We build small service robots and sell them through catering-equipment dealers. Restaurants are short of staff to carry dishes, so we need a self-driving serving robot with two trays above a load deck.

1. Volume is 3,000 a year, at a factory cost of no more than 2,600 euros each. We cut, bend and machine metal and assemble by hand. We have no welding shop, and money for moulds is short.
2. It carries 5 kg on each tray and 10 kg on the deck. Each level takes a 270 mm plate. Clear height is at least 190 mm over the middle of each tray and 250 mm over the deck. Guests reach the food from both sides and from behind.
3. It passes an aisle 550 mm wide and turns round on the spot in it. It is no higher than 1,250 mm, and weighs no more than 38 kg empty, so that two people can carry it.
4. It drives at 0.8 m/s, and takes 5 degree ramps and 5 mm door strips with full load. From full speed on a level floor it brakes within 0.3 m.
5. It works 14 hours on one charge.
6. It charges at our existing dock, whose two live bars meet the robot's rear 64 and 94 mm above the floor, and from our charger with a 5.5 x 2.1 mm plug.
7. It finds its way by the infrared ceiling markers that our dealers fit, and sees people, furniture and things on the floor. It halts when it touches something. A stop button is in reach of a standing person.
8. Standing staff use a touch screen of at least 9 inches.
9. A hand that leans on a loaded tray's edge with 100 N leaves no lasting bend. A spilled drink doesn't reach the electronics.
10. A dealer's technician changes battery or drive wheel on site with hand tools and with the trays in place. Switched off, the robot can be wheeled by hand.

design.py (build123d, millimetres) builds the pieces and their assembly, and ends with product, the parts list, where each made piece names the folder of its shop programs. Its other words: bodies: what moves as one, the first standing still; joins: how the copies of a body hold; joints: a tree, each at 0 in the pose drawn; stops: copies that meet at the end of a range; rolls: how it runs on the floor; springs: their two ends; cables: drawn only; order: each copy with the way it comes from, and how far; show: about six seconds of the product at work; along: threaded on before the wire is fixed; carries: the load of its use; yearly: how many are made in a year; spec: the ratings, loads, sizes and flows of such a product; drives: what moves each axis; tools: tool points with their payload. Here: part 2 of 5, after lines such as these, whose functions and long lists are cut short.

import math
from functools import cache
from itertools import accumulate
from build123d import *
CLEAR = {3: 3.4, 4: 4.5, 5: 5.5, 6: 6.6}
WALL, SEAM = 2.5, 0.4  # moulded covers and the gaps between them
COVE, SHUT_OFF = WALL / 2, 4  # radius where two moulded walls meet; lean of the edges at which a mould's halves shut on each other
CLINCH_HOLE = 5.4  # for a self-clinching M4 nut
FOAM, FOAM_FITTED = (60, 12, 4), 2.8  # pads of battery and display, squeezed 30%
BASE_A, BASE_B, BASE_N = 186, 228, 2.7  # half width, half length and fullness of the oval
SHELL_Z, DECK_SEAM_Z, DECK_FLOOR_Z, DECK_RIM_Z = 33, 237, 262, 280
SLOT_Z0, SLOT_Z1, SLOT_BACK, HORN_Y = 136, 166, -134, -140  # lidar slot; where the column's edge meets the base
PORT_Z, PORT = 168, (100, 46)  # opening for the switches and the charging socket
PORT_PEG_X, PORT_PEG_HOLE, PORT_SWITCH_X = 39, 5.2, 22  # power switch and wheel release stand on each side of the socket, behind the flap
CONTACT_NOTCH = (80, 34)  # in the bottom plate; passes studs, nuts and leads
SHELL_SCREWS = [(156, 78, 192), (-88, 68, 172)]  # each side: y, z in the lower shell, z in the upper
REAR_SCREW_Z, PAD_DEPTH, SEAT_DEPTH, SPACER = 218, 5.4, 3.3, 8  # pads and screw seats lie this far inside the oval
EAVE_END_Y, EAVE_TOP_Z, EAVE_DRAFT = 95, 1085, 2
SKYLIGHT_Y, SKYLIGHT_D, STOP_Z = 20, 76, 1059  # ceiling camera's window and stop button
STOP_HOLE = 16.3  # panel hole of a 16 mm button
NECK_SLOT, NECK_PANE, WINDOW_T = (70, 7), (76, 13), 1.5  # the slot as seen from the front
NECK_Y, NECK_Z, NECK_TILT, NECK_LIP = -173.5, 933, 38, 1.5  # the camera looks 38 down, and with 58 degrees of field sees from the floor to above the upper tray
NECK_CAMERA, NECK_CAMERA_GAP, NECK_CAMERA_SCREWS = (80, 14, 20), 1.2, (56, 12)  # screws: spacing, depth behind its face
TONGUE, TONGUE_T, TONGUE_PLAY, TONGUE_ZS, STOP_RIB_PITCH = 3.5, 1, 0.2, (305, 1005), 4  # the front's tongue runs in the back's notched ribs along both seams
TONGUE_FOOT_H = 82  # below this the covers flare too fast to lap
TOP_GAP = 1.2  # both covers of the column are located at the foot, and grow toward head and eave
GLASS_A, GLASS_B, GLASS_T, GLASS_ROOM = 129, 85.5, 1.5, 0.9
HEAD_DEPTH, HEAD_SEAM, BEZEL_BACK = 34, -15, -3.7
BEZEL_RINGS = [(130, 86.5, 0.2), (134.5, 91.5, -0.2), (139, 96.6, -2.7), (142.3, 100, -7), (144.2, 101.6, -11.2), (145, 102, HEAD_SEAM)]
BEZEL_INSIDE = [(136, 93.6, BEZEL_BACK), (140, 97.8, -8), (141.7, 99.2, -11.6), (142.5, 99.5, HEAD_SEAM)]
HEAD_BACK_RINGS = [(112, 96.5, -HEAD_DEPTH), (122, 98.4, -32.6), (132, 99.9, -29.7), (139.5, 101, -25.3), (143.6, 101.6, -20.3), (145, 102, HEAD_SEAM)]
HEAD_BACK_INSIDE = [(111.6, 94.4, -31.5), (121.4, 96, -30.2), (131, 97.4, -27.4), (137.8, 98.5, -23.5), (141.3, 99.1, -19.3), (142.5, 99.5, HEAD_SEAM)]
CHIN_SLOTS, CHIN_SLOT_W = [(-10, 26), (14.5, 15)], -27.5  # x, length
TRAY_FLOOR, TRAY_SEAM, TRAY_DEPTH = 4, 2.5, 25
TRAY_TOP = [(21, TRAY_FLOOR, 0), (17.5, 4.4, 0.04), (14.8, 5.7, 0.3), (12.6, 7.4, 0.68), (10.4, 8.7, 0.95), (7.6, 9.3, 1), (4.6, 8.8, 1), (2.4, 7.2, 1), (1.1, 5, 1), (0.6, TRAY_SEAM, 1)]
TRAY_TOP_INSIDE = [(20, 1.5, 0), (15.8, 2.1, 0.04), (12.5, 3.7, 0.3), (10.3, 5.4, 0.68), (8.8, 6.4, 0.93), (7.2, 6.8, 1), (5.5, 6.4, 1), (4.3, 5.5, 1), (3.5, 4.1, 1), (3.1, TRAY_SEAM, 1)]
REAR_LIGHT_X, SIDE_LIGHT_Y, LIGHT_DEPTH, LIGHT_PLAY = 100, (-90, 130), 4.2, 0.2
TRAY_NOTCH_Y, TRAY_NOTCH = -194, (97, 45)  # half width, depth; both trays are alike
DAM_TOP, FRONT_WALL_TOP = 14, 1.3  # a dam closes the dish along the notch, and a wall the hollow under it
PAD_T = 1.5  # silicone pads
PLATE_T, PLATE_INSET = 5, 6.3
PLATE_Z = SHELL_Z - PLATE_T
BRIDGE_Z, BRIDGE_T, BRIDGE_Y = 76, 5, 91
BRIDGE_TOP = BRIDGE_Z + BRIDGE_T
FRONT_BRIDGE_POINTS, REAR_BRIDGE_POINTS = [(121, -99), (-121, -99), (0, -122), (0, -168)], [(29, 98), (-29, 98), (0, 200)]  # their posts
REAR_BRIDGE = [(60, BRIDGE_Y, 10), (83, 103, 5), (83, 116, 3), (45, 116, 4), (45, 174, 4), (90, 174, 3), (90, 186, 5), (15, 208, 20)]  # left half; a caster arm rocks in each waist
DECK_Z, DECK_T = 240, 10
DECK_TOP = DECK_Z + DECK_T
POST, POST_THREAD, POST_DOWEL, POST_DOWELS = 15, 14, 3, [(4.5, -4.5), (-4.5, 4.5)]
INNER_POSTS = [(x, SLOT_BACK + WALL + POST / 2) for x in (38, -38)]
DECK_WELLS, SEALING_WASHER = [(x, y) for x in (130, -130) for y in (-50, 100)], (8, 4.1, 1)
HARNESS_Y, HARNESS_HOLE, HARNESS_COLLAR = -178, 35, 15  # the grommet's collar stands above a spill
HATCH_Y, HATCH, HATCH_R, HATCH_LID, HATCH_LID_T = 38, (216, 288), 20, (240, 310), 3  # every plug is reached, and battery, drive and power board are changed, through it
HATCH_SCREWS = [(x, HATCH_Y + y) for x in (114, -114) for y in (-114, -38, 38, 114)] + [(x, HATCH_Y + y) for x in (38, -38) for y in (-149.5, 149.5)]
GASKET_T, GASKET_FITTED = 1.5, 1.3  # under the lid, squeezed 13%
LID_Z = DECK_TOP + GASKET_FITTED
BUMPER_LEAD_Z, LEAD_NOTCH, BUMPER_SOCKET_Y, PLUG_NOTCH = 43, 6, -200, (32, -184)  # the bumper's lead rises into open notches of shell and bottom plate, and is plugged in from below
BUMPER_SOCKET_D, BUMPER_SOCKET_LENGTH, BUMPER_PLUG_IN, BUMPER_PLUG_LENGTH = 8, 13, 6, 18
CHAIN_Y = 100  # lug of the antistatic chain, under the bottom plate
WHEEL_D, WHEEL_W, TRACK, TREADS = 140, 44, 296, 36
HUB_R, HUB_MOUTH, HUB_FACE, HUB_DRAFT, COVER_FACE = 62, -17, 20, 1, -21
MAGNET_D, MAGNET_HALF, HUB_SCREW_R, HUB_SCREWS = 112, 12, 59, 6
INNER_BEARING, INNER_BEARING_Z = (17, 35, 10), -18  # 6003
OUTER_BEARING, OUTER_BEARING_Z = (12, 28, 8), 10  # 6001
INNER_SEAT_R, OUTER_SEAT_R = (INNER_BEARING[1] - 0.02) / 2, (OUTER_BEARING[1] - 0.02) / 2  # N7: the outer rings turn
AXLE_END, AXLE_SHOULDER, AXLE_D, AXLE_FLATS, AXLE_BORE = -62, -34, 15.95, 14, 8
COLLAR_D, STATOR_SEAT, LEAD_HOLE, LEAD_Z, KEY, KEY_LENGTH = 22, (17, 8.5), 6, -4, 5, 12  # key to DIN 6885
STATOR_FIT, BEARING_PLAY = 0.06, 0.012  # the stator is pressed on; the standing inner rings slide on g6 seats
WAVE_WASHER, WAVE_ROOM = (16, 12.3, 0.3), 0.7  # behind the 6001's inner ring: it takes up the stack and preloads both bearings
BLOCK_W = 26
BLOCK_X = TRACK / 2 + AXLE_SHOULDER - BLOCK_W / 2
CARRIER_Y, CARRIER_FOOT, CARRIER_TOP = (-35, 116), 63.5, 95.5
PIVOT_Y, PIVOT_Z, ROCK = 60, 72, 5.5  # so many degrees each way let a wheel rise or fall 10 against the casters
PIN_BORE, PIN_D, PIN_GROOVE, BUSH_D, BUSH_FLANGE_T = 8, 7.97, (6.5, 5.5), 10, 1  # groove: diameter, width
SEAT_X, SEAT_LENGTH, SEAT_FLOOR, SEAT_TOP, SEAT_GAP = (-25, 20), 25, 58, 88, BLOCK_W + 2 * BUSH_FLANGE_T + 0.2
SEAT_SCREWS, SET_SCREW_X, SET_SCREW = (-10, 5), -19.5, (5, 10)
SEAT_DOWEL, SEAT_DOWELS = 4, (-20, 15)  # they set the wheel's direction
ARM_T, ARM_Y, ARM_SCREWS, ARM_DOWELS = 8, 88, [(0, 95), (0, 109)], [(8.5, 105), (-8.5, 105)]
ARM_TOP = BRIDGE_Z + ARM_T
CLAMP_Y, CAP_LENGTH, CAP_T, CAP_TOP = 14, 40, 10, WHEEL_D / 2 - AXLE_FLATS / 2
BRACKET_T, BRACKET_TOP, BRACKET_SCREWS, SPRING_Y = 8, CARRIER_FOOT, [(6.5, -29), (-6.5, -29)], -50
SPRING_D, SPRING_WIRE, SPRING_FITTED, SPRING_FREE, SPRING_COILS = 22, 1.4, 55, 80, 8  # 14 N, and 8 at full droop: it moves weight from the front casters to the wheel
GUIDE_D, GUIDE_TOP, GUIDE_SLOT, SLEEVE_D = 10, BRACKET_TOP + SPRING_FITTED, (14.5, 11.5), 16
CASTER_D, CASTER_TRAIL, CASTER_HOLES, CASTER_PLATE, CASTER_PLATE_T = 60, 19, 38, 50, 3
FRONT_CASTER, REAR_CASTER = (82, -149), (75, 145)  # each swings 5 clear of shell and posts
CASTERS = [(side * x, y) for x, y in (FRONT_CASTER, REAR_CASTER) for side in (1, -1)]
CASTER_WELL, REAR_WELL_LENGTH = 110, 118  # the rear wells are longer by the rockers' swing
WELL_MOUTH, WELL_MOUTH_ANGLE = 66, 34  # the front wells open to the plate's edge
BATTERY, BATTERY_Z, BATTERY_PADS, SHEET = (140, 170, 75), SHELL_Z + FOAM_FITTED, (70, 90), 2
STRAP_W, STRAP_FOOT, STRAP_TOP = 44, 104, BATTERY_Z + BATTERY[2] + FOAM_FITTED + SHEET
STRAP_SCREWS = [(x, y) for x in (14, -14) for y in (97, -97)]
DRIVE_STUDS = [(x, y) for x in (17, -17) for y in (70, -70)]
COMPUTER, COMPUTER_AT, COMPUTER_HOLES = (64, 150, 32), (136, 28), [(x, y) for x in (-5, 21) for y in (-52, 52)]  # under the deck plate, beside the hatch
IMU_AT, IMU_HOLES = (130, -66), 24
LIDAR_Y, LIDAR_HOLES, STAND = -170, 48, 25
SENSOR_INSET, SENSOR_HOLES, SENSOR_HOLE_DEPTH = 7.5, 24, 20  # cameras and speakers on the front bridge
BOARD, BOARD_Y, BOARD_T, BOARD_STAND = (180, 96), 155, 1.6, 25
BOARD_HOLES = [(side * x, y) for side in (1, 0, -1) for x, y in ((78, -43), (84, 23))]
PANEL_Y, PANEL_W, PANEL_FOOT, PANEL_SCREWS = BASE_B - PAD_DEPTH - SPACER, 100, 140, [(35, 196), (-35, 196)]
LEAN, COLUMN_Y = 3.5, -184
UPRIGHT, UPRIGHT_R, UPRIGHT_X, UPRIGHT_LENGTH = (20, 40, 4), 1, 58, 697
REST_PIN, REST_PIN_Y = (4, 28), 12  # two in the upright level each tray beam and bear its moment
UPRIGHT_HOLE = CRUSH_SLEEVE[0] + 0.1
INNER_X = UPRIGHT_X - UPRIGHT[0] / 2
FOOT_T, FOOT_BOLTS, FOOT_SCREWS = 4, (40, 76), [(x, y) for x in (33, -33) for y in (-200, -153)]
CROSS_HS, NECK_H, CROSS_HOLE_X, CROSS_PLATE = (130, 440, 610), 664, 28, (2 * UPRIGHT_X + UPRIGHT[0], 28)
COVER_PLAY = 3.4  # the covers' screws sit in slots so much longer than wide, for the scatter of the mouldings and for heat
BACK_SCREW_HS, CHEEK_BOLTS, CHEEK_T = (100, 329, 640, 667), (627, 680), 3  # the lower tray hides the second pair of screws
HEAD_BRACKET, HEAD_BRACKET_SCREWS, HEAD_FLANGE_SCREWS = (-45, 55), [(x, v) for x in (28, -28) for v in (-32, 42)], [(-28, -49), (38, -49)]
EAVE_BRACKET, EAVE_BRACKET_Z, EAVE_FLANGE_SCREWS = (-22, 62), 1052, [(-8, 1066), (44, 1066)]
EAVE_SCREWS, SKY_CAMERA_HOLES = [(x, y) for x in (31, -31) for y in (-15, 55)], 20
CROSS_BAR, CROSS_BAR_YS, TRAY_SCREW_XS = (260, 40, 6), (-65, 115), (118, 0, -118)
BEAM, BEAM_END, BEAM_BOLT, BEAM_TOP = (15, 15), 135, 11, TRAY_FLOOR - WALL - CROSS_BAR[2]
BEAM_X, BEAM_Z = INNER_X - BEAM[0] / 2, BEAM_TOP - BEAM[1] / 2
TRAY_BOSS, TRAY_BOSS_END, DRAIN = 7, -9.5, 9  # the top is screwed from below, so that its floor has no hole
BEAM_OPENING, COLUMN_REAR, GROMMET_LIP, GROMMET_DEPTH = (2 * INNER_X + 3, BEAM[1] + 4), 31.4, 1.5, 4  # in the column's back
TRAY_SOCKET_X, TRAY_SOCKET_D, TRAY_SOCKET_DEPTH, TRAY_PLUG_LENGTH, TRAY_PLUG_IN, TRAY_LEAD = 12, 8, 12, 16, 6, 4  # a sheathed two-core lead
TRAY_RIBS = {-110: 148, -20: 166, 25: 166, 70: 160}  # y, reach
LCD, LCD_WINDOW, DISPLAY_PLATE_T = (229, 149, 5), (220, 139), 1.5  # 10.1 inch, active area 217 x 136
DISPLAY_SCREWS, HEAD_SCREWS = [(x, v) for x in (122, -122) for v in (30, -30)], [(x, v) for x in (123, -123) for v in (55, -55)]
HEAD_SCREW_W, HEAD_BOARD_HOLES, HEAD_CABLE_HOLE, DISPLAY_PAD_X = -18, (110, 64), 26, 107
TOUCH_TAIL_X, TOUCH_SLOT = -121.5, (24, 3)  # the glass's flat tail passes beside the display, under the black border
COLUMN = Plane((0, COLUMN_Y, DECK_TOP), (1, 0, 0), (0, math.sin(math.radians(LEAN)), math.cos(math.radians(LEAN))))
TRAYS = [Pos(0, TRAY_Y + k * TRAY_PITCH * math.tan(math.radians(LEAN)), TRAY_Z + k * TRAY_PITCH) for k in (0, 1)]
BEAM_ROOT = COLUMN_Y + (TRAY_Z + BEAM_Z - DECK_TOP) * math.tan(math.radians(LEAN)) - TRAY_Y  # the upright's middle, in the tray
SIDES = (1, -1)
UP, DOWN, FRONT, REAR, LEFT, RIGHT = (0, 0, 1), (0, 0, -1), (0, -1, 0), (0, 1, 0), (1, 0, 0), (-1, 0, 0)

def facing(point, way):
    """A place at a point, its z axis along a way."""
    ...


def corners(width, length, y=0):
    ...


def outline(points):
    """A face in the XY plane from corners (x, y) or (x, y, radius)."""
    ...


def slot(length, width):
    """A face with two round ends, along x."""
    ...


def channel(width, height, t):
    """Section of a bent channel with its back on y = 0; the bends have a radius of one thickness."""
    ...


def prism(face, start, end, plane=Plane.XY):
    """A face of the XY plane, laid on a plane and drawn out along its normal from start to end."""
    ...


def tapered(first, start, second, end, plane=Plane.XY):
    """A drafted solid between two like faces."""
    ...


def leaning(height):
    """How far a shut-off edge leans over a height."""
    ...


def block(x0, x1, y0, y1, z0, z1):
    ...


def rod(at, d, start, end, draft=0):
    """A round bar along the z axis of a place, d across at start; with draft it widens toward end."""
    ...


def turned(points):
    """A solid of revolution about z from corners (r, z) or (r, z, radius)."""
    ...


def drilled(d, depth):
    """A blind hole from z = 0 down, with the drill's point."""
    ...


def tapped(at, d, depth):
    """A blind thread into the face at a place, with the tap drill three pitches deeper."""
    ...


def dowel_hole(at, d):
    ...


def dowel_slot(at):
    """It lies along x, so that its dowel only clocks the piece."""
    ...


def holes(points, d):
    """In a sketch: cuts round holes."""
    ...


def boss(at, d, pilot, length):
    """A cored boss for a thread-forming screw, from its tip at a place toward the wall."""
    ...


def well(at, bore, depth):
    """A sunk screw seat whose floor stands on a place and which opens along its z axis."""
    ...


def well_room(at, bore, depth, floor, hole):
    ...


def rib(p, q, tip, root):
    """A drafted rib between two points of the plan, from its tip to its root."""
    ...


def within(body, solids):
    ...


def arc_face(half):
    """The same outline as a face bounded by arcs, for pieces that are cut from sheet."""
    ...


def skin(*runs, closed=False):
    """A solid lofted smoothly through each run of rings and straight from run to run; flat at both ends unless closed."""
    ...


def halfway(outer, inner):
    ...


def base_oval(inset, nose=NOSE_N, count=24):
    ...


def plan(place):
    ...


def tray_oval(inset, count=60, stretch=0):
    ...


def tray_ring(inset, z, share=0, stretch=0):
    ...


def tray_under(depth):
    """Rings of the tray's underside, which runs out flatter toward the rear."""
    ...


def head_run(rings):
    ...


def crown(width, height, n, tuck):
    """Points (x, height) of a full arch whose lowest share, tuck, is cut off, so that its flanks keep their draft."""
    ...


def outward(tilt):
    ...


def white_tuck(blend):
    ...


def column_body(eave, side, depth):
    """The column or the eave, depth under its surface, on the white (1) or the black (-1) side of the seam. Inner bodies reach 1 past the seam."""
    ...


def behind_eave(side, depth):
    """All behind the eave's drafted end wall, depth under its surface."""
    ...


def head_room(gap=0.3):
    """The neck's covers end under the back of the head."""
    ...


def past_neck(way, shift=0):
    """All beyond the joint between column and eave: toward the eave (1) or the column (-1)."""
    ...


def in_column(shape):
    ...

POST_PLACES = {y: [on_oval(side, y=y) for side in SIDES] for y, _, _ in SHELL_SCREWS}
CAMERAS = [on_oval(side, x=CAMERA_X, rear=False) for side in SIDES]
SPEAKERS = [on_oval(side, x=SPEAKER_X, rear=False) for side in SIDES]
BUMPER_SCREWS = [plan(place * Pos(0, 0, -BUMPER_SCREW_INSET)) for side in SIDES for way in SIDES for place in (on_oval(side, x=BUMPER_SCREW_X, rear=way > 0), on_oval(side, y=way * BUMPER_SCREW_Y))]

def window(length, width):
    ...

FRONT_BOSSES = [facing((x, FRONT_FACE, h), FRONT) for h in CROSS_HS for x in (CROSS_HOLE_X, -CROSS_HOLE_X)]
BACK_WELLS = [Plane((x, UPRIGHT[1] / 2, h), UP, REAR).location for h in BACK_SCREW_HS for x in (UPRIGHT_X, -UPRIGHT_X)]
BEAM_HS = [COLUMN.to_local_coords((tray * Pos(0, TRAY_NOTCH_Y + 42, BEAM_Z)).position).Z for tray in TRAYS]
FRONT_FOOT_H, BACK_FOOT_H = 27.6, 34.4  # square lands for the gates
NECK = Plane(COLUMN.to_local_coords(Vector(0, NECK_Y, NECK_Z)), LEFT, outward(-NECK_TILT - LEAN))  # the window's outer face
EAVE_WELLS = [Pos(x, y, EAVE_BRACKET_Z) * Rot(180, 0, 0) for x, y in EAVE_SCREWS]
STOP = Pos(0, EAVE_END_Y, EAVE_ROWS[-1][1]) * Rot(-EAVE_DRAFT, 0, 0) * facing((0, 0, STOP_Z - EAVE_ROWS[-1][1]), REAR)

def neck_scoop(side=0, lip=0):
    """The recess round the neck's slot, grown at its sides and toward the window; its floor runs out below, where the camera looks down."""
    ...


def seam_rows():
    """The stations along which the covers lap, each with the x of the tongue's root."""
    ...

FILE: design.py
def seam_tongue(side):
    """It reaches from the front's wall behind the back's, and shuts the seam against spray."""
    wires = []
    for (y, z, tilt, width, front, _, _, blend, fullness), root in seam_rows():
        tip = root - TONGUE * (0.06 + 0.1 * blend)
        heel, wall = tip - TONGUE_T - 0.4, crown(width - 1.05 * WALL, front - WALL + 1, fullness, white_tuck(blend))
        reach = next(a[1] + (b[1] - a[1]) * (a[0] - heel + 0.9) / (a[0] - b[0]) for a, b in zip(wall, wall[1:]) if b[0] < heel - 0.9) - 1
        section = [(root + 1.1, 0.9), (root, 0), (tip, -TONGUE), (tip - TONGUE_T, -TONGUE), (heel, reach)]
        wires.append(Wire.make_polygon([Vector(side * x, y, z) + outward(tilt) * h for x, h in section]))
    return in_column(Solid.make_loft(wires)).split(Plane.XY.offset(TONGUE_FOOT_H))


def stop_ribs(side):
    """Ribs in the column's back, notched for the tongue, so that neither cover can step past the other."""
    ribs = []
    for (y, z, tilt, *_, blend, _), root in seam_rows()[STOP_RIB_PITCH::STOP_RIB_PITCH]:
        at, finger = Pos(COLUMN.to_local_coords(Vector(0, y, z))), root - TONGUE * (0.06 + 0.1 * blend) - TONGUE_T - TONGUE_PLAY
        notch = outline([(side * x, v) for x, v in ((finger - 0.6, -1), (finger, TONGUE + 0.8), (200, TONGUE + 0.8), (200, -1))])
        blade = Plane((side * (root - 1), 0, 0), LEFT, REAR).location * rib((-3.5, 0), (3.5, 0), 0.6, 35)
        ribs += [at * (blade - prism(notch, -5, 5))] * (tilt == 0)
    return ribs


@cache
def make_column_front():
    core = in_column(column_body(False, 1, WALL / 2))
    with BuildPart() as part:
        add(in_column(column_body(False, 1, 0)))
        add(in_column(column_body(False, 1, WALL)), mode=Mode.SUBTRACT)
        add(within(core, [boss(place, 7, 2.8, 30) for place in FRONT_BOSSES] + [neck_scoop(WALL, NECK_LIP)]))
        add([seam_tongue(side) for side in SIDES])
        add([in_column(head_room(TOP_GAP)), in_column(past_neck(1, -TOP_GAP)), neck_scoop(), prism(slot(*NECK_SLOT), -4, 6, Plane(NECK.origin, LEFT, FRONT))], mode=Mode.SUBTRACT)
        split(bisect_by=Plane.XY.offset(FRONT_FOOT_H))
    return part.part


@cache
def make_neck_window():
    return window(*NECK_PANE)


def beam_opening(h, grow=0, start=15, end=60):
    x, y, r = BEAM_OPENING[0] / 2 + grow, BEAM_OPENING[1] / 2 + grow, 2 + grow
    return prism(Pos(0, h) * outline([(-x, -y, r), (x, -y, r), (x, y, r), (-x, y, r)]), -end, -start, Plane.XZ)


def arch(width, depth, y):
    """The plan of the column's back, from the line y rearward."""
    points = [Vector(x, y + h) for x, h in crown(width, depth, 4, 0.25)]
    return Face(Wire([Edge.make_spline(points, parameters=list(range(len(points)))), Edge.make_line(points[-1], points[0])]))


GROMMET_FACE = COLUMN_REAR + GROMMET_LIP


@cache
def make_beam_grommet():
    """It shuts the opening round a tray's beams against spills, and holds the socket for the tray's lights."""
    with BuildPart() as part:
        add(beam_opening(0, 2.5, COLUMN_REAR - GROMMET_DEPTH, GROMMET_FACE))
        add(prism(arch(92.5, 43, COLUMN_REAR - 43), -20, 20), mode=Mode.SUBTRACT)
        add(beam_opening(0, 0.15, COLUMN_REAR - GROMMET_DEPTH, GROMMET_FACE))
        with BuildSketch(Plane.XZ):
            with Locations((BEAM_X, 0), (-BEAM_X, 0)):
                Rectangle(*BEAM)
            with Locations((TRAY_SOCKET_X, 0)):
                Circle(TRAY_SOCKET_D / 2 - 0.15)
        extrude(amount=-GROMMET_FACE, mode=Mode.SUBTRACT)
    return part.part


def back_well(place, width, start, end):
    """A drafted plug along a screw of the column's back; above the lowest pair it is long."""
    grown = width + 2 * (end - start) * math.tan(math.radians(1))
    if place in BACK_WELLS[:2]:
        return rod(place, width, start, end, 1)
    return tapered(slot(width + COVER_PLAY, width), start, slot(grown + COVER_PLAY, grown), end, Plane(place))


@cache
def make_column_back():
    core = in_column(column_body(False, -1, WALL / 2))
    with BuildPart() as part:
        add(in_column(column_body(False, -1, 0)))
        add(in_column(column_body(False, -1, WALL)), mode=Mode.SUBTRACT)
        add(within(core, [back_well(place, 12.6, 0, 35) for place in BACK_WELLS]))
        fillet(part.edges(Select.NEW), COVE)
        add(within(core, [solid for side in SIDES for solid in stop_ribs(side)]))
        add([back_well(place, *size) for place in BACK_WELLS for size in ((8.6, WALL, 45), (CLEAR[4], -1, WALL + 1))], mode=Mode.SUBTRACT)
        add([beam_opening(h) for h in BEAM_HS] + [in_column(past_neck(1, -TOP_GAP))], mode=Mode.SUBTRACT)
        split(bisect_by=Plane.XY.offset(BACK_FOOT_H))
    return part.part


SKYLIGHT = Pos(0, SKYLIGHT_Y, EAVE_TOP_Z - WINDOW_T)


@cache
def make_eave_top():
    core = column_body(True, 1, WALL / 2)
    with BuildPart() as part:
        add(column_body(True, 1, 0))
        add([column_body(True, 1, WALL) - behind_eave(1, WALL), behind_eave(1, 0)], mode=Mode.SUBTRACT)
        add(within(core, [rod(SKYLIGHT, SKYLIGHT_D + 4, -2, 2, 2)]))
        add([boss(Pos(x, y, EAVE_BRACKET_Z + SHEET), 7, 2.8, EAVE_TOP_Z - WALL / 2 - EAVE_BRACKET_Z - SHEET) for x, y in EAVE_SCREWS])
        add([head_room(), rod(SKYLIGHT, SKYLIGHT_D + 0.4, 0, 5), rod(SKYLIGHT, SKYLIGHT_D - 7, -3, 1)], mode=Mode.SUBTRACT)
    return part.part


@cache
def make_ceiling_window():
    return window(SKYLIGHT_D, SKYLIGHT_D)


def stop_hole(reach=5):
    return rod(facing((STOP * Pos(0, 0, -WALL / 2)).position, REAR), STOP_HOLE, -WALL, reach)


@cache
def make_eave_bottom():
    core, room = column_body(True, -1, WALL / 2), (column_body(True, -1, WALL) - behind_eave(-1, WALL)).solids()[0]
    end_wall = room.faces().sort_by(Axis.Y)[-1]
    with BuildPart() as part:
        add(column_body(True, -1, 0))
        add([room.fillet(COVE, end_wall.edges().sort_by(SortBy.LENGTH)[-1:]), behind_eave(-1, 0)], mode=Mode.SUBTRACT)
        add(within(core, [well(place, 7.6, 30) for place in EAVE_WELLS]))
        fillet(part.edges(Select.NEW), COVE)
        add([cut for place in EAVE_WELLS for cut in well_room(place, 7.6, 30, WALL, 3.9)] + [stop_hole()], mode=Mode.SUBTRACT)
    return part.part


# ======== Head

HEAD_WELLS = [Pos(x, v, HEAD_SCREW_W) * Rot(180, 0, 0) for x, v in HEAD_SCREWS]
LCD_BACK = BEZEL_BACK - LCD[2]
PLATE_SEAT = LCD_BACK - FOAM_FITTED


def chin_slots(reach=110):
    return [prism(Pos(x, CHIN_SLOT_W) * slot(length, 3), 93.5, reach, Plane.XZ) for x, length in CHIN_SLOTS]


@cache
def make_bezel():
    rebate = head_run([(GLASS_A + GLASS_ROOM, GLASS_B + GLASS_ROOM, -GLASS_T)])
    x, v = LCD[0] / 2 + 1.8, LCD[1] / 2 + 1.8  # ribs that centre the display
    with BuildPart() as part:
        add(skin(rebate, head_run(BEZEL_RINGS), head_run(BEZEL_INSIDE)[::-1]))
        add([rib(*ends, LCD_BACK + 1, BEZEL_BACK + 1) for side in SIDES for ends in (((side * x, -20), (side * x, 20)), ((-40, side * v), (40, side * v)))])
        add([rod(Pos(x, v, HEAD_SCREW_W), 6, 0, BEZEL_BACK - HEAD_SCREW_W + 1, 0.6) for x, v in HEAD_SCREWS] + [rod(Pos(x, v, PLATE_SEAT), 6, 0, BEZEL_BACK - PLATE_SEAT + 1, 0.6) for x, v in DISPLAY_SCREWS])
        add([rod(Pos(x, v, HEAD_SCREW_W), 2.3, 0, BEZEL_BACK - HEAD_SCREW_W, -0.5) for x, v in HEAD_SCREWS] + [rod(Pos(x, v, PLATE_SEAT), 2.3, 0, BEZEL_BACK - PLATE_SEAT + 0.8, -0.5) for x, v in DISPLAY_SCREWS], mode=Mode.SUBTRACT)
        with BuildSketch():
            RectangleRounded(*LCD_WINDOW, 3)
            with Locations((TOUCH_TAIL_X, 0)):
                SlotOverall(*TOUCH_SLOT, rotation=90)
        extrude(amount=BEZEL_BACK - 1, mode=Mode.SUBTRACT)
    return part.part


@cache
def make_head_back():
    core = skin(head_run(halfway(HEAD_BACK_RINGS, HEAD_BACK_INSIDE)))
    with BuildPart() as part:
        add(skin(head_run(HEAD_BACK_RINGS), head_run(HEAD_BACK_INSIDE)[::-1]))
        add(within(core, [well(place, 6.4, 20) for place in HEAD_WELLS]))
        add([cut for place in HEAD_WELLS for cut in well_room(place, 6.4, 20, 2, 3.3)] + chin_slots(), mode=Mode.SUBTRACT)
        with BuildSketch(Plane.XY.offset(-HEAD_DEPTH)):
            Circle(HEAD_CABLE_HOLE / 2)
            with Locations(*HEAD_BRACKET_SCREWS):
                Circle(CLEAR[4] / 2)
        extrude(amount=WALL, mode=Mode.SUBTRACT)
    return part.part


# ======== Trays

BEAM_SCREWS = [(x, y) for x in (BEAM_X, -BEAM_X) for y in CROSS_BAR_YS]
TRAY_SCREWS = [(x, y) for x in TRAY_SCREW_XS for y in CROSS_BAR_YS]


def tray_notch(low=-40, high=40, grow=(0, 0)):
    """The notch for the column between two levels, grown by so much at each."""
    first, second = (arch(TRAY_NOTCH[0] + g, TRAY_NOTCH[1] + g, TRAY_NOTCH_Y) for g in grow)
    return tapered(first, low, second, high)


def notch_wall(low, high, inner, outer):
    """A wall along the notch; inner and outer: how far its faces stand off the notch at the two levels."""
    return tray_notch(low, high, outer) - tray_notch(low, high, inner)


def tray_mouth():
    """Beams, plug and lead pass the bottom's front wall here."""
    x, low, high = INNER_X + 2, -30, 5
    wide = x + leaning(high - low)
    return prism(outline([(-x, low), (x, low), (wide, high), (-wide, high)]), 130, 200, Plane.XZ)


def light_zone(side):
    """Where a light guide lies in the rim: behind (0), left (1) or right (-1)."""
    if side:
        return block(side * 140, side * 200, *SIDE_LIGHT_Y, -TRAY_SEAM, TRAY_SEAM)
    return block(-REAR_LIGHT_X, REAR_LIGHT_X, 160, 210, -TRAY_SEAM, TRAY_SEAM)


def light_notch(side):
    """The room for that guide in the bottom's rim; its ends lean."""
    start, end = SIDE_LIGHT_Y if side else (-REAR_LIGHT_X, REAR_LIGHT_X)
    low, high = -TRAY_SEAM, 2 * TRAY_SEAM
    wide = LIGHT_PLAY + leaning(high - low)
    section = outline([(start - LIGHT_PLAY, low), (end + LIGHT_PLAY, low), (end + wide, high), (start - wide, high)])
    return prism(section, side * 140, side * 300, Plane.YZ) if side else prism(section, -300, -160, Plane.XZ)


def rim_band(outer, inner, side, half=TRAY_SEAM):
    return (prism(Face(tray_ring(outer, 0), [tray_ring(inner, 0)]), -half, half) & light_zone(side)).solids()[0]


TRAY_WELLS = [Pos(x, y, TRAY_BOSS_END) * Rot(180, 0, 0) for x, y in TRAY_SCREWS]
TRAY_DRAINS = [Pos(x, y, -TRAY_DEPTH + WALL + 1) for x, y in BEAM_SCREWS]
WALL_FOOT = -TRAY_DEPTH - 1


@cache
def make_tray_top():
    """A closed dish. It lies on both cross bars, which its bosses pass, and between them on the beams by its ribs."""
    root, clear = TRAY_FLOOR - WALL / 2, CROSS_BAR[1] / 2 + 1.5
    spans = [(TRAY_NOTCH_Y + TRAY_NOTCH[1] + 8, CROSS_BAR_YS[0] - clear), (CROSS_BAR_YS[0] + clear, CROSS_BAR_YS[1] - clear)]
    dish = skin([tray_ring(*p) for p in halfway(TRAY_TOP, TRAY_TOP_INSIDE)[:7]], [tray_ring(6, 60)])
    with BuildPart() as part:
        add(skin([tray_ring(*p) for p in TRAY_TOP], [tray_ring(*p) for p in TRAY_TOP_INSIDE[::-1]]))
        add(tray_notch(), mode=Mode.SUBTRACT)
        add(within(dish, [notch_wall(0, DAM_TOP, (0.2, 0.45), (2.9, 2.65))]))
        fillet([edge for edge in part.edges(Select.NEW) if edge.distance_to(tray_notch()) > WALL / 2], COVE)  # the dam's foot, in the dish
        add([rib((side * BEAM_X, start), (side * BEAM_X, end), BEAM_TOP, root) for side in SIDES for start, end in spans])
        add([boss(Pos(x, y, TRAY_BOSS_END), TRAY_BOSS, 2.8, root - TRAY_BOSS_END) for x, y in TRAY_SCREWS])
    return part.part


@cache
def make_tray_bottom():
    """Its ribs bear the top and the bars; the beams' screws are reached through its four drains."""
    core = skin(tray_under(WALL / 2), [tray_ring(WALL / 2, 30)])
    ribs = [(y, reach, TRAY_FLOOR - WALL) for y, reach in TRAY_RIBS.items()] + [(y, TRAY_SCREW_XS[0] - 4.5, BEAM_TOP) for y in CROSS_BAR_YS]
    ribs = [rib((side * (INNER_X + 5), y), (side * reach, y), top, -TRAY_DEPTH) for side in SIDES for y, reach, top in ribs]
    wall = tray_notch(WALL_FOOT, FRONT_WALL_TOP, (3, 2.5)) - tray_mouth()
    with BuildPart() as part:
        add(skin(tray_under(0), tray_under(WALL)[::-1]))
        add(within(core, ribs + wall.solids() + [well(place, 7.6, 20) for place in TRAY_WELLS]))
        add([tray_notch(FRONT_WALL_TOP), tray_notch(WALL_FOOT, FRONT_WALL_TOP, (0.5, 0))], mode=Mode.SUBTRACT)
        add([cut for place in TRAY_WELLS for cut in well_room(place, 7.6, 20, WALL, 3.9)] + [rod(place, DRAIN, 0, -5, 1) for place in TRAY_DRAINS], mode=Mode.SUBTRACT)
        add([light_notch(side) - prism(Face(tray_ring(10, 0)), -10, 10) for side in (0, 1, -1)], mode=Mode.SUBTRACT)
    return part.part


@cache
def make_rear_light_guide():
    with BuildPart() as part:
        add(rim_band(0.2, LIGHT_DEPTH, 0))
    return part.part


@cache
def make_side_light_guide():
    with BuildPart() as part:
        add(rim_band(0.2, LIGHT_DEPTH, 1))
    return part.part


@cache
def make_tray_pad():
    with BuildPart() as part:
        with BuildSketch():
            add(arc_face(tray_oval(TRAY_TOP[0][0] + 1, 24)))
            split(bisect_by=Plane((0, TRAY_NOTCH_Y + TRAY_NOTCH[1] + 5, 0), z_dir=REAR))
        extrude(amount=PAD_T)
    return part.part


# ======== Frame of the base

CORNER_POSTS = {y: [place * Pos(0, SHELL_Z, -PAD_DEPTH - SPACER - POST / 2) * Rot(-90, 0, 0) for place in places] for y, places in POST_PLACES.items()}
CORNER_POINTS = [plan(place) for places in CORNER_POSTS.values() for place in places]
CORNER_DOWELS = [plan(place * Pos(*p)) for places in CORNER_POSTS.values() for place in places for p in POST_DOWELS]
INNER_DOWELS = [(x + dx, y + dy) for x, y in INNER_POSTS for dx, dy in POST_DOWELS]
SEAT_DOWEL_POINTS, SEAT_POINTS = ([(side * (BLOCK_X + x), PIVOT_Y) for side in SIDES for x in xs] for xs in (SEAT_DOWELS, SEAT_SCREWS))
BRIDGE_POINTS = FRONT_BRIDGE_POINTS + REAR_BRIDGE_POINTS
GUIDE_POINTS = [(side * BLOCK_X, SPRING_Y) for side in SIDES]
FRONT_CASTER_POINTS = [(x + dx, y + dy) for x, y in CASTERS[:2] for dx, dy in corners(CASTER_HOLES, CASTER_HOLES)]
SENSOR_POINTS = [plan(place * Pos(way * SENSOR_HOLES / 2, 0, -SENSOR_HOLE_DEPTH)) for place in CAMERAS + SPEAKERS for way in SIDES]
LIDAR_POINTS, BOARD_POINTS = corners(LIDAR_HOLES, LIDAR_HOLES, LIDAR_Y), [(x, BOARD_Y + y) for x, y in BOARD_HOLES]
COMPUTER_POINTS, IMU_POINTS = [(COMPUTER_AT[0] + x, COMPUTER_AT[1] + y) for x, y in COMPUTER_HOLES], [(IMU_AT[0] + side * IMU_HOLES / 2, IMU_AT[1]) for side in SIDES]

@cache
def make_bottom_plate():
    """Holes of a thread's own size are tapped, and those of the dowels reamed."""
    bay = [(200, 77), (121, 73, 6), (121, 25, 3), (83, 25, 5)]  # wheel, axle and cap drop out through it
    with BuildPart() as part:
        with BuildSketch(Plane.XY.offset(PLATE_Z)):
            add(arc_face(base_oval(PLATE_INSET)))
            for side in SIDES:
                add(outline([(side * x, way * y, *r) for way in SIDES for x, y, *r in bay[::way]]), mode=Mode.SUBTRACT)
            with Locations((0, BASE_B)):
                RectangleRounded(*CONTACT_NOTCH, 4, mode=Mode.SUBTRACT)
            with Locations((0, PLUG_NOTCH[1])):
                RectangleRounded(PLUG_NOTCH[0], 60, 6, align=(Align.CENTER, Align.MAX), mode=Mode.SUBTRACT)
            holes(CASTERS[:2], CASTER_WELL)
            with Locations(*CASTERS[2:]):
                SlotOverall(REAR_WELL_LENGTH, CASTER_WELL, rotation=90, mode=Mode.SUBTRACT)
            with Locations(*[Pos(x, y) * Rot(0, 0, side * WELL_MOUTH_ANGLE) for side, (x, y) in zip(SIDES, CASTERS)]):
                Rectangle(WELL_MOUTH, CASTER_WELL, align=(Align.CENTER, Align.MAX), mode=Mode.SUBTRACT)
            holes(CORNER_POINTS + BRIDGE_POINTS + GUIDE_POINTS + SEAT_POINTS, CLEAR[6])
            holes([p for p in LIDAR_POINTS if p[1] < LIDAR_Y], CLEAR[6])  # a driver reaches the screws of the lidar's pillars
            with Locations(*[(x + math.copysign(4, x), y) for x, y in LIDAR_POINTS if y > LIDAR_Y]):
                SlotCenterToCenter(8, CLEAR[6], mode=Mode.SUBTRACT)
            holes(BUMPER_SCREWS, 4)
            holes([(0, CHAIN_Y)], 3)
            holes(SEAT_DOWEL_POINTS, SEAT_DOWEL)
            holes(CORNER_DOWELS, POST_DOWEL)
        extrude(amount=PLATE_T)
    return part.part


@cache
def make_front_bridge():
    """It carries the front casters, the sensors and the bumper's socket."""
    with BuildPart() as part:
        with BuildSketch(Plane.XY.offset(BRIDGE_Z)):
            add(arc_face(base_oval(12)))
            with Locations((0, -BRIDGE_Y - 100)):
                RectangleRounded(286, 200, 6, mode=Mode.INTERSECT)
            holes(FRONT_BRIDGE_POINTS + INNER_POSTS, CLEAR[6])
            holes(FRONT_CASTER_POINTS, 5)
            holes([p for p in STRAP_SCREWS if p[1] < 0], 4)
            holes(INNER_DOWELS, POST_DOWEL)
            holes(SENSOR_POINTS + LIDAR_POINTS, CLEAR[3])
            holes([(0, BUMPER_SOCKET_Y)], BUMPER_SOCKET_D + 0.4)
        extrude(amount=BRIDGE_T)
    return part.part


@cache
def make_rear_bridge():
    """It carries the power board and the battery strap's rear foot."""
    with BuildPart() as part:
        with BuildSketch(Plane.XY.offset(BRIDGE_Z)):
            add(outline(REAR_BRIDGE + [(-x, y, r) for x, y, r in REAR_BRIDGE[::-1]]))
            holes(REAR_BRIDGE_POINTS, CLEAR[6])
            holes([p for p in STRAP_SCREWS if p[1] > 0], 4)
            holes(BOARD_POINTS, 3)
        extrude(amount=BRIDGE_T)
    return part.part


@cache
def make_deck_plate():
    """Computer and IMU hang under it; it spreads the computer's heat."""
    with BuildPart() as part:
        with BuildSketch(Plane.XY.offset(DECK_Z)):
            add(arc_face(base_oval(8.5, 2.35)))
            holes(CORNER_POINTS + INNER_POSTS, CLEAR[6])
            holes(FOOT_SCREWS, 6)
            holes(DECK_WELLS + PANEL_SCREWS + HATCH_SCREWS, 4)
            holes(COMPUTER_POINTS, CLEAR[4])
            holes(IMU_POINTS, 3)
            holes([(0, HARNESS_Y)], HARNESS_HOLE)
            with Locations((0, HATCH_Y)):
                RectangleRounded(*HATCH, HATCH_R, mode=Mode.SUBTRACT)
        extrude(amount=DECK_T)
    return part.part


def hatch_outline():
    """In a sketch: the lid's edge and its screw holes."""
    with Locations((0, HATCH_Y)):
        RectangleRounded(*HATCH_LID, 25)
    holes(HATCH_SCREWS, CLEAR[4])


@cache
def make_hatch_lid():
    """It lifts off with its gasket, and with no lead on it."""
    with BuildPart() as part:
        with BuildSketch(Plane.XY.offset(LID_Z)):
            hatch_outline()
        extrude(amount=HATCH_LID_T)
    return part.part


@cache
def make_hatch_gasket():
    with BuildPart() as part:
        with BuildSketch():
            hatch_outline()
            with Locations((0, HATCH_Y)):
                RectangleRounded(*HATCH, HATCH_R, mode=Mode.SUBTRACT)
        extrude(amount=GASKET_T)
    return part.part


RODS = {"bridge_post": (12, BRIDGE_Z - SHELL_Z, 6, 14), "spring_guide": (GUIDE_D, GUIDE_TOP - SHELL_Z, 6, 16)}  # diameter, length, thread, its depth


def tapped_rod(d, length, thread, depth):
    with BuildPart() as part:
        Cylinder(d / 2, length, align=(Align.CENTER, Align.CENTER, Align.MIN))
        chamfer(part.edges().filter_by(GeomType.CIRCLE), 0.3)
        add([tapped(Pos(0, 0, length), thread, depth), tapped(Rot(180, 0, 0), thread, depth)], mode=Mode.SUBTRACT)
    return part.part


@cache
def make_bridge_post():
    return tapped_rod(*RODS["bridge_post"])


def post_taps(length, heights=()):
    """Place, thread and depth of each tapped hole of a deck post; no depth means through."""
    return [(Pos(0, 0, length), 6, POST_THREAD), (Rot(180, 0, 0), 6, POST_THREAD)] + [(facing((0, -POST / 2, z), FRONT), 4, None) for z in heights]


POSTS = {  # length, heights of the cross holes
    "rear_post": (DECK_Z - SHELL_Z, [z - SHELL_Z for z in SHELL_SCREWS[0][1:]]),
    "front_post": (DECK_Z - SHELL_Z, [z - SHELL_Z for z in SHELL_SCREWS[1][1:]]),
    "inner_post": (DECK_Z - BRIDGE_TOP, [(SLOT_Z0 + SLOT_Z1) / 2 - BRIDGE_TOP]),
}


POST_DOWEL_HOLES = [facing((x, y, 0), DOWN) for x, y in POST_DOWELS]


def deck_post(length, heights):
    with BuildPart() as part:
        Box(POST, POST, length, align=(Align.CENTER, Align.CENTER, Align.MIN))
        add([tapped(at, d, depth) if depth else rod(at, d, 0, -POST) for at, d, depth in post_taps(length, heights)], mode=Mode.SUBTRACT)
        add([dowel_hole(at, POST_DOWEL) for at in POST_DOWEL_HOLES], mode=Mode.SUBTRACT)
    return part.part


@cache
def make_rear_post():
    return deck_post(*POSTS["rear_post"])


@cache
def make_front_post():
    return deck_post(*POSTS["front_post"])


@cache
def make_inner_post():
    return deck_post(*POSTS["inner_post"])


@cache
def make_battery_strap():
    """A hat from bridge to bridge with a tab down each side of the battery; the servo drive stands on its studs."""
    t, y, top, floor = SHEET, BATTERY[1] / 2 + 1, STRAP_TOP, BRIDGE_TOP
    leg = [(y, top - t, t), (y, floor, 2 * t), (STRAP_FOOT, floor), (STRAP_FOOT, floor + t), (y + t, floor + t, t), (y + t, top, 2 * t)]
    with BuildPart() as part:
        add(prism(outline(leg + [(-p[0], *p[1:]) for p in leg[::-1]]), -STRAP_W / 2, STRAP_W / 2, Plane.YZ))
        add(prism(channel(BATTERY[0] + 2 + 2 * t, 20, t), -55, 55, Plane((0, 0, top), (1, 0, 0), REAR)))
        with BuildSketch():
            with Locations(*STRAP_SCREWS):
                Circle(CLEAR[4] / 2)
            with Locations(*DRIVE_STUDS):
                Circle(2)  # for self-clinching M4 studs, flush toward the battery
        extrude(amount=top, mode=Mode.SUBTRACT)
    return part.part


@cache
def make_foam_pad():
    with BuildPart() as part:
        with BuildSketch():
            RectangleRounded(*FOAM[:2], 2)
        extrude(amount=FOAM[2])
    return part.part


@cache
def make_port_panel():
    t, y = SHEET, PANEL_Y
    with BuildPart() as part:
        add(prism(outline([(y, PANEL_FOOT), (y, DECK_Z, 2 * t), (y - 28, DECK_Z), (y - 28, DECK_Z - t), (y - t, DECK_Z - t, t), (y - t, PANEL_FOOT)]), -PANEL_W / 2, PANEL_W / 2, Plane.YZ))
        with BuildSketch(Plane.XZ.offset(-y)):
            with Locations((-PORT_SWITCH_X, PORT_Z), (PORT_SWITCH_X, PORT_Z)):
                Rectangle(19.2, 12.9)  # snap-in rocker switches
            with Locations((0, PORT_Z)):
                Circle(4.1)  # 5.5 x 2.1 socket, M8
            with Locations((PORT_PEG_X, PORT_Z), (-PORT_PEG_X, PORT_Z)):
                Circle(PORT_PEG_HOLE / 2)
            with Locations((0, REAR_SCREW_Z)):
                Circle(CLINCH_HOLE / 2)
        extrude(amount=t, mode=Mode.SUBTRACT)
        add([rod(Pos(x, y, DECK_Z), CLEAR[4], 0, -t) for x, y in PANEL_SCREWS], mode=Mode.SUBTRACT)
    return part.part


@cache
def make_power_board():
    with BuildPart() as part:
        with BuildSketch():
            RectangleRounded(*BOARD, 3)
            holes(BOARD_HOLES, 3.2)
        extrude(amount=BOARD_T)
    return part.part


# ======== Suspension

AXLE_SLOT = (math.ceil(AXLE_D), WHEEL_D / 2 + AXLE_FLATS / 2)  # width, roof
CARRIER_TAPS = [(facing((0, y, CARRIER_FOOT), DOWN), 6, 14) for y in (CLAMP_Y, -CLAMP_Y)] + [(facing((x, y, CARRIER_FOOT), DOWN), 5, 10) for x, y in BRACKET_SCREWS]
TAIL_HOLES, TAIL_DOWEL_HOLES = ([facing((x, y, ARM_TOP), DOWN) for x, y in where] for where in (ARM_SCREWS, ARM_DOWELS))
SEAT_TAPS = [(facing((x, 0, SHELL_Z), DOWN), 6, 14) for x in SEAT_SCREWS]
SEAT_DOWEL_HOLES = [facing((x, 0, SHELL_Z), DOWN) for x in SEAT_DOWELS]
PIN_LENGTH, GROOVE_Z, LEAD_IN = SEAT_X[1] - SEAT_X[0], SET_SCREW_X - SEAT_X[0], 0.4
ARM_CASTER_POINTS = [(REAR_CASTER[0] - BLOCK_X + dx, REAR_CASTER[1] + dy) for dx, dy in corners(CASTER_HOLES, CASTER_HOLES)]


def pivot_bore(y, d, start, end):
    """An H7 bore along x with a lead-in at each end."""
    r = d / 2
    return facing((0, y, PIVOT_Z), LEFT) * turned([(0, start), (r + LEAD_IN, start), (r, start + LEAD_IN), (r, end - LEAD_IN), (r + LEAD_IN, end), (0, end)])


@cache
def make_carrier():
    """The rocker's beam: axle in front of the pivot, caster arm under the tail."""
    (width, roof), x = AXLE_SLOT, BLOCK_W / 2
    with BuildPart() as part:
        add(block(-x, x, *CARRIER_Y, CARRIER_FOOT, CARRIER_TOP))
        mouth = [(width / 2 + 0.5, CARRIER_FOOT), (width / 2, CARRIER_FOOT + 0.5), (width / 2, roof)]
        add(prism(outline(mouth + [(-y, z) for y, z in mouth[::-1]]), -BLOCK_W, BLOCK_W, Plane.YZ), mode=Mode.SUBTRACT)
        add(block(-x, x, ARM_Y, CARRIER_Y[1], CARRIER_FOOT, ARM_TOP), mode=Mode.SUBTRACT)
        add([pivot_bore(PIVOT_Y, BUSH_D, -x, x)] + [tapped(*tap) for tap in CARRIER_TAPS], mode=Mode.SUBTRACT)
        add([rod(at, CLEAR[6], 0, ARM_TOP - CARRIER_TOP) for at in TAIL_HOLES] + [dowel_hole(TAIL_DOWEL_HOLES[0], SEAT_DOWEL), dowel_slot(TAIL_DOWEL_HOLES[1])], mode=Mode.SUBTRACT)
    return part.part


@cache
def make_caster_arm():
    """The right one lies upside down."""
    x, (cx, cy), half = BLOCK_W / 2, REAR_CASTER, CASTER_PLATE / 2
    inner, outer = cx - BLOCK_X - half, cx - BLOCK_X + half
    with BuildPart() as part:
        with BuildSketch():
            add(outline([(-x, ARM_Y + 1, 2), (x, ARM_Y + 1, 2), (x, cy - 10, 20), (outer, cy + half, 5), (inner, cy + half, 5), (inner, cy - half, 5), (-x, cy - half, 4)]))
            holes(ARM_SCREWS, 6)
            holes(ARM_DOWELS, SEAT_DOWEL)
            holes(ARM_CASTER_POINTS, 5)
        extrude(amount=ARM_T)
    return part.part


@cache
def make_pivot_seat():
    """A fork whose two ears are reamed in line; the thick one stands inboard and takes the pin's set screw."""
    y = SEAT_LENGTH / 2
    with BuildPart() as part:
        add(block(*SEAT_X, -y, y, SHELL_Z, SEAT_TOP))
        add(block(-SEAT_GAP / 2, SEAT_GAP / 2, -y, y, SEAT_FLOOR, SEAT_TOP), mode=Mode.SUBTRACT)
        add([pivot_bore(0, PIN_BORE, *SEAT_X), rod(Pos(SET_SCREW_X, 0, 0), SET_SCREW[0], PIVOT_Z, SEAT_TOP)], mode=Mode.SUBTRACT)
        add([tapped(*tap) for tap in SEAT_TAPS] + [dowel_hole(SEAT_DOWEL_HOLES[0], SEAT_DOWEL), dowel_slot(SEAT_DOWEL_HOLES[1])], mode=Mode.SUBTRACT)
    return part.part


@cache
def make_axle_cap():
    """It clamps the axle by its flats, half a millimetre short of the carrier."""
    with BuildPart() as part:
        with BuildSketch(Plane.XY.offset(CAP_TOP - CAP_T)):
            Rectangle(BLOCK_W, CAP_LENGTH)
            holes([(0, CLAMP_Y), (0, -CLAMP_Y)], CLEAR[6])
        extrude(amount=CAP_T)
    return part.part


@cache
def make_spring_bracket():
    """It carries the spring; its slot lets it tilt on the guide."""
    front, rear = SPRING_Y - 13, -CAP_LENGTH / 2 - 1
    with BuildPart() as part:
        with BuildSketch(Plane.XY.offset(BRACKET_TOP - BRACKET_T)):
            with Locations((0, (front + rear) / 2)):
                RectangleRounded(BLOCK_W, rear - front, 4)
            holes(BRACKET_SCREWS, CLEAR[5])
            with Locations((0, SPRING_Y - 0.5)):
                SlotOverall(*GUIDE_SLOT, rotation=90, mode=Mode.SUBTRACT)
        extrude(amount=BRACKET_T)
    return part.part


@cache
def make_pivot_pin():
    """It stands still in both ears; the set screw bears in its groove."""
    r, (d, width) = PIN_D / 2, PIN_GROOVE
    groove = [(r, GROOVE_Z - width / 2), (d / 2, GROOVE_Z - width / 2), (d / 2, GROOVE_Z + width / 2), (r, GROOVE_Z + width / 2)]
    with BuildPart() as part:
        add(turned([(0, 0), (r, 0), *groove, (r, PIN_LENGTH - 1), (r - 0.5, PIN_LENGTH), (0, PIN_LENGTH)]))
    return part.part


@cache
def make_spring_guide():
    return tapped_rod(*RODS["spring_guide"])


def tube(outer, inner, length):
    with BuildPart() as part:
        with BuildSketch():
            Circle(outer / 2)
            Circle(inner / 2, mode=Mode.SUBTRACT)
        extrude(amount=length)
    return part.part


TRAVEL = round((PIVOT_Y - SPRING_Y + SLEEVE_D / 2) * math.tan(math.radians(ROCK)), 1)  # of the bracket, where it meets the buffers
SLEEVE_BORE, DROOP_SLEEVE, BUMP_SLEEVE = GUIDE_D - 0.3, BRACKET_TOP - BRACKET_T - TRAVEL - SHELL_Z, SPRING_FITTED - TRAVEL


@cache
def make_droop_buffer():
    return tube(SLEEVE_D, SLEEVE_BORE, DROOP_SLEEVE)


@cache
def make_bump_buffer():
    return tube(SLEEVE_D, SLEEVE_BORE, BUMP_SLEEVE)


@cache
def make_suspension_spring():
    return tube(SPRING_D, SPRING_D - 2 * SPRING_WIRE, SPRING_FITTED)


# ======== Hub motor

HUB_SCREW_POINTS = [(HUB_SCREW_R * math.cos(k * math.tau / HUB_SCREWS), HUB_SCREW_R * math.sin(k * math.tau / HUB_SCREWS)) for k in range(HUB_SCREWS)]
HUB_TAPS = [(facing((x, y, HUB_MOUTH), DOWN), 3, 8) for x, y in HUB_SCREW_POINTS]
OUTER_TOP, INNER_TOP = OUTER_BEARING_Z + OUTER_BEARING[2], INNER_BEARING_Z + INNER_BEARING[2]
SPIGOT_R, SPIGOT_TOP, COVER_WEB = MAGNET_D / 2 - 0.03, HUB_MOUTH + 3, INNER_BEARING_Z
KEY_Z, KEY_DEPTH, AXLE_BORE_END = STATOR_SEAT[1] - KEY_LENGTH / 2, 3, -1
INNER_JOURNAL, OUTER_JOURNAL, STATOR_JOURNAL = (INNER_BEARING[0] - BEARING_PLAY) / 2, (OUTER_BEARING[0] - BEARING_PLAY) / 2, (STATOR_SEAT[0] + STATOR_FIT) / 2
WAVE_Z = OUTER_BEARING_Z - WAVE_ROOM


def rim(z):
    """Radius of the hub's drafted rim."""
    return HUB_R - (z - HUB_MOUTH) * math.tan(math.radians(HUB_DRAFT))


# Half sections: r, z, corner radius
HUB_OUTSIDE = [(0, HUB_FACE + 3), (14, HUB_FACE + 3, 8), (23, HUB_FACE, 8), (rim(HUB_FACE), HUB_FACE, 2.5)]
HUB_BORE = [(MAGNET_D / 2 + 0.5, HUB_MOUTH), (MAGNET_D / 2, HUB_MOUTH + 0.5), (MAGNET_D / 2, MAGNET_HALF)]
HUB_WEB = [(55, MAGNET_HALF), (54.7, 16.6, 1.5), (18.4, 16.6, 1.5)]
HUB_SEAT = [(18, OUTER_BEARING_Z), (OUTER_SEAT_R + 0.5, OUTER_BEARING_Z), (OUTER_SEAT_R, OUTER_BEARING_Z + 0.5), (OUTER_SEAT_R, OUTER_TOP)]
HUB_RELIEF = [(11.8, OUTER_TOP), (11.6, OUTER_TOP + 1.5, 0.8), (0, OUTER_TOP + 1.5)]
COVER_SPIGOT = [(HUB_R - 0.1, HUB_MOUTH), (SPIGOT_R, HUB_MOUTH), (SPIGOT_R, SPIGOT_TOP - 0.5), (SPIGOT_R - 0.5, SPIGOT_TOP), (52.6, SPIGOT_TOP)]
COVER_INSIDE = [(52.3, COVER_WEB, 1), (22.1, COVER_WEB, 0.8), (21.6, INNER_TOP)]
COVER_SEAT = [(INNER_SEAT_R + 0.5, INNER_TOP), (INNER_SEAT_R, INNER_TOP - 0.5), (INNER_SEAT_R, INNER_BEARING_Z), (14.8, INNER_BEARING_Z)]
COVER_OUTSIDE = [(14.6, COVER_FACE), (HUB_R, COVER_FACE)]
AXLE_OUTSIDE = [
    (AXLE_D / 2 - 0.5, AXLE_END), (AXLE_D / 2, AXLE_END + 0.5), (AXLE_D / 2, -21), (INNER_JOURNAL, -19), (INNER_JOURNAL, INNER_TOP),
    (COLLAR_D / 2, INNER_TOP), (COLLAR_D / 2, 0), (STATOR_JOURNAL, 0), (STATOR_JOURNAL, WAVE_Z - 0.5), (STATOR_JOURNAL - 0.5, WAVE_Z),
    (OUTER_JOURNAL, WAVE_Z), (OUTER_JOURNAL, OUTER_TOP - 0.5), (OUTER_JOURNAL - 0.5, OUTER_TOP),
]


@cache
def make_hub():
    """Seats: 112 H8 for the magnet ring, 28 N7 for a 6001."""
    with BuildPart() as part:
        add(turned(HUB_OUTSIDE + [(HUB_R, HUB_MOUTH)] + HUB_BORE + HUB_WEB + HUB_SEAT + HUB_RELIEF))
        add([tapped(*tap) for tap in HUB_TAPS], mode=Mode.SUBTRACT)
    return part.part


@cache
def make_hub_cover():
    """Seat: 35 N7 for a 6003."""
    with BuildPart() as part:
        add(turned(COVER_SPIGOT + COVER_INSIDE + COVER_SEAT + COVER_OUTSIDE))
        with Locations(*[(x, y, HUB_MOUTH) for x, y in HUB_SCREW_POINTS]):
            Hole(CLEAR[3] / 2, 5)
    return part.part


@cache
def make_axle():
    """Hollow for the motor's leads; both bearing seats are g6, so that hub and cover slide on with their bearings."""
    with BuildPart() as part:
        add(turned([(0, AXLE_END), *AXLE_OUTSIDE, (0, OUTER_TOP)]))
        add(facing((0, 0, AXLE_END), DOWN) * drilled(AXLE_BORE, AXLE_BORE_END - AXLE_END), mode=Mode.SUBTRACT)
        add([block(way * AXLE_FLATS / 2, way * AXLE_D, -AXLE_D, AXLE_D, AXLE_END, AXLE_SHOULDER) for way in SIDES], mode=Mode.SUBTRACT)
        add(rod(facing((0, 0, LEAD_Z), REAR), LEAD_HOLE, -COLLAR_D, COLLAR_D), mode=Mode.SUBTRACT)
        with BuildSketch(Plane((STATOR_SEAT[0] / 2 - KEY_DEPTH, 0, KEY_Z), (0, 0, 1), LEFT)):
            SlotOverall(KEY_LENGTH, KEY)
        extrude(amount=COLLAR_D, mode=Mode.SUBTRACT)
    return part.part


def tyre_bore(z):
    return rim(z) + 0.1


def tread_grooves():
    """Tapering grooves from each shoulder to the crown, staggered; each half of the mould draws its own."""
    return [Rot(0, 0, 360 * (k + (way > 0) / 2) / TREADS) * prism(outline([(0.9, way * 1), (1.7, way * 24), (-1.7, way * 24), (-0.9, way * 1)]), WHEEL_D / 2 - 3, WHEEL_D, Plane.YZ) for way in SIDES for k in range(TREADS)]


@cache
def make_tyre():
    r, z = WHEEL_D / 2, WHEEL_W / 2
    with BuildPart() as part:
        add(turned([(tyre_bore(-z), -z), (r - 1, -z, 4), (r, -6), (r, 6), (r - 1, z, 4), (tyre_bore(z), z)]))
        add(tread_grooves(), mode=Mode.SUBTRACT)
    return part.part


# ======== Frame of the column


def on_upright(h, v=0):
    """y and z of a point on the uprights."""
    point = COLUMN.from_local_coords((0, v, h))
    return point.Y, point.Z


BEAM_BOLTS = [(tray.position.Y + BEAM_ROOT + dy, tray.position.Z + BEAM_Z) for tray in TRAYS for dy in (-BEAM_BOLT, BEAM_BOLT)]
UPRIGHT_BOLTS = [on_upright(h) for h in FOOT_BOLTS + CHEEK_BOLTS] + BEAM_BOLTS
UPRIGHT_HOLES = [facing(COLUMN.to_local_coords(Vector(UPRIGHT[0] / 2, y, z)), LEFT) for y, z in UPRIGHT_BOLTS]
REST_PINS = [(tray.position.Y + BEAM_ROOT + way * REST_PIN_Y, tray.position.Z + BEAM_Z - way * (BEAM[1] + REST_PIN[0]) / 2) for tray in TRAYS for way in SIDES]  # under the beam behind, over it in front
REST_PIN_HOLES = [facing(COLUMN.to_local_coords(Vector(UPRIGHT[0] / 2, y, z)), LEFT) for y, z in REST_PINS]
UPRIGHT_TAPS = [facing((0, -UPRIGHT[1] / 2, h), FRONT) for h in (*CROSS_HS, NECK_H)] + [facing((0, UPRIGHT[1] / 2, h), REAR) for h in BACK_SCREW_HS]


@cache
def make_upright():
    """Its foot is mitred to the column's lean."""
    width, depth, wall = UPRIGHT
    with BuildPart() as part:
        with BuildSketch(Plane.XY.offset(-5)):
            RectangleRounded(width, depth, UPRIGHT_R)
            Rectangle(width - 2 * wall, depth - 2 * wall, mode=Mode.SUBTRACT)
        extrude(amount=UPRIGHT_LENGTH + 5)
        split(bisect_by=Plane.XY.rotated((LEAN, 0, 0)))
        add([rod(at, UPRIGHT_HOLE, 0, -width) for at in UPRIGHT_HOLES] + [rod(at, 4, 0, -wall) for at in UPRIGHT_TAPS], mode=Mode.SUBTRACT)
        add([rod(at, REST_PIN[0], 0, -width) for at in REST_PIN_HOLES], mode=Mode.SUBTRACT)
    return part.part


@cache
def make_column_foot():
    front, rear, top = -209, -144, 88
    with BuildPart() as part:
        add(prism(channel(2 * INNER_X, top, FOOT_T), -rear, -front, Plane((0, 0, DECK_TOP), (1, 0, 0), FRONT)))
        leg = [(front, 0), (rear, 0), (rear, 22), (-163, top, 5), (-196, top, 5), (front, 22)]
        add(prism(Pos(0, DECK_TOP) * outline(leg), -60, 60, Plane.YZ), mode=Mode.INTERSECT)
        with BuildSketch(Plane.YZ):
            with Locations(*[on_upright(h) for h in FOOT_BOLTS]):
                Circle(CLEAR[6] / 2)
        extrude(amount=60, both=True, mode=Mode.SUBTRACT)
        add([rod(Pos(*p, DECK_TOP), CLEAR[6], 0, FOOT_T) for p in FOOT_SCREWS] + [rod(Pos(0, HARNESS_Y, DECK_TOP), HARNESS_HOLE + 7, 0, FOOT_T)], mode=Mode.SUBTRACT)
    return part.part


@cache
def make_cross_plate():
    with BuildPart() as part:
        with BuildSketch():
            RectangleRounded(*CROSS_PLATE, 3)
            holes([(UPRIGHT_X, 0), (-UPRIGHT_X, 0)], CLEAR[4])
            with Locations((CROSS_HOLE_X, 0), (-CROSS_HOLE_X, 0)):
                SlotOverall(3.8 + COVER_PLAY, 3.8, rotation=90, mode=Mode.SUBTRACT)
            holes([(0, 0)], 12)  # for the harness's ties
        extrude(amount=SHEET)
    return part.part


NECK_CROSS = Plane((0, -UPRIGHT[1] / 2, NECK_H), LEFT, FRONT).location
NECK_CAMERA_FACE = NECK.location * Pos(0, 0, -WINDOW_T - NECK_CAMERA_GAP)
NECK_CAMERA_TAPS = [(facing((way * NECK_CAMERA_SCREWS[0] / 2, -NECK_CAMERA[1] / 2, -NECK_CAMERA_SCREWS[1]), FRONT), 3, 6) for way in SIDES]
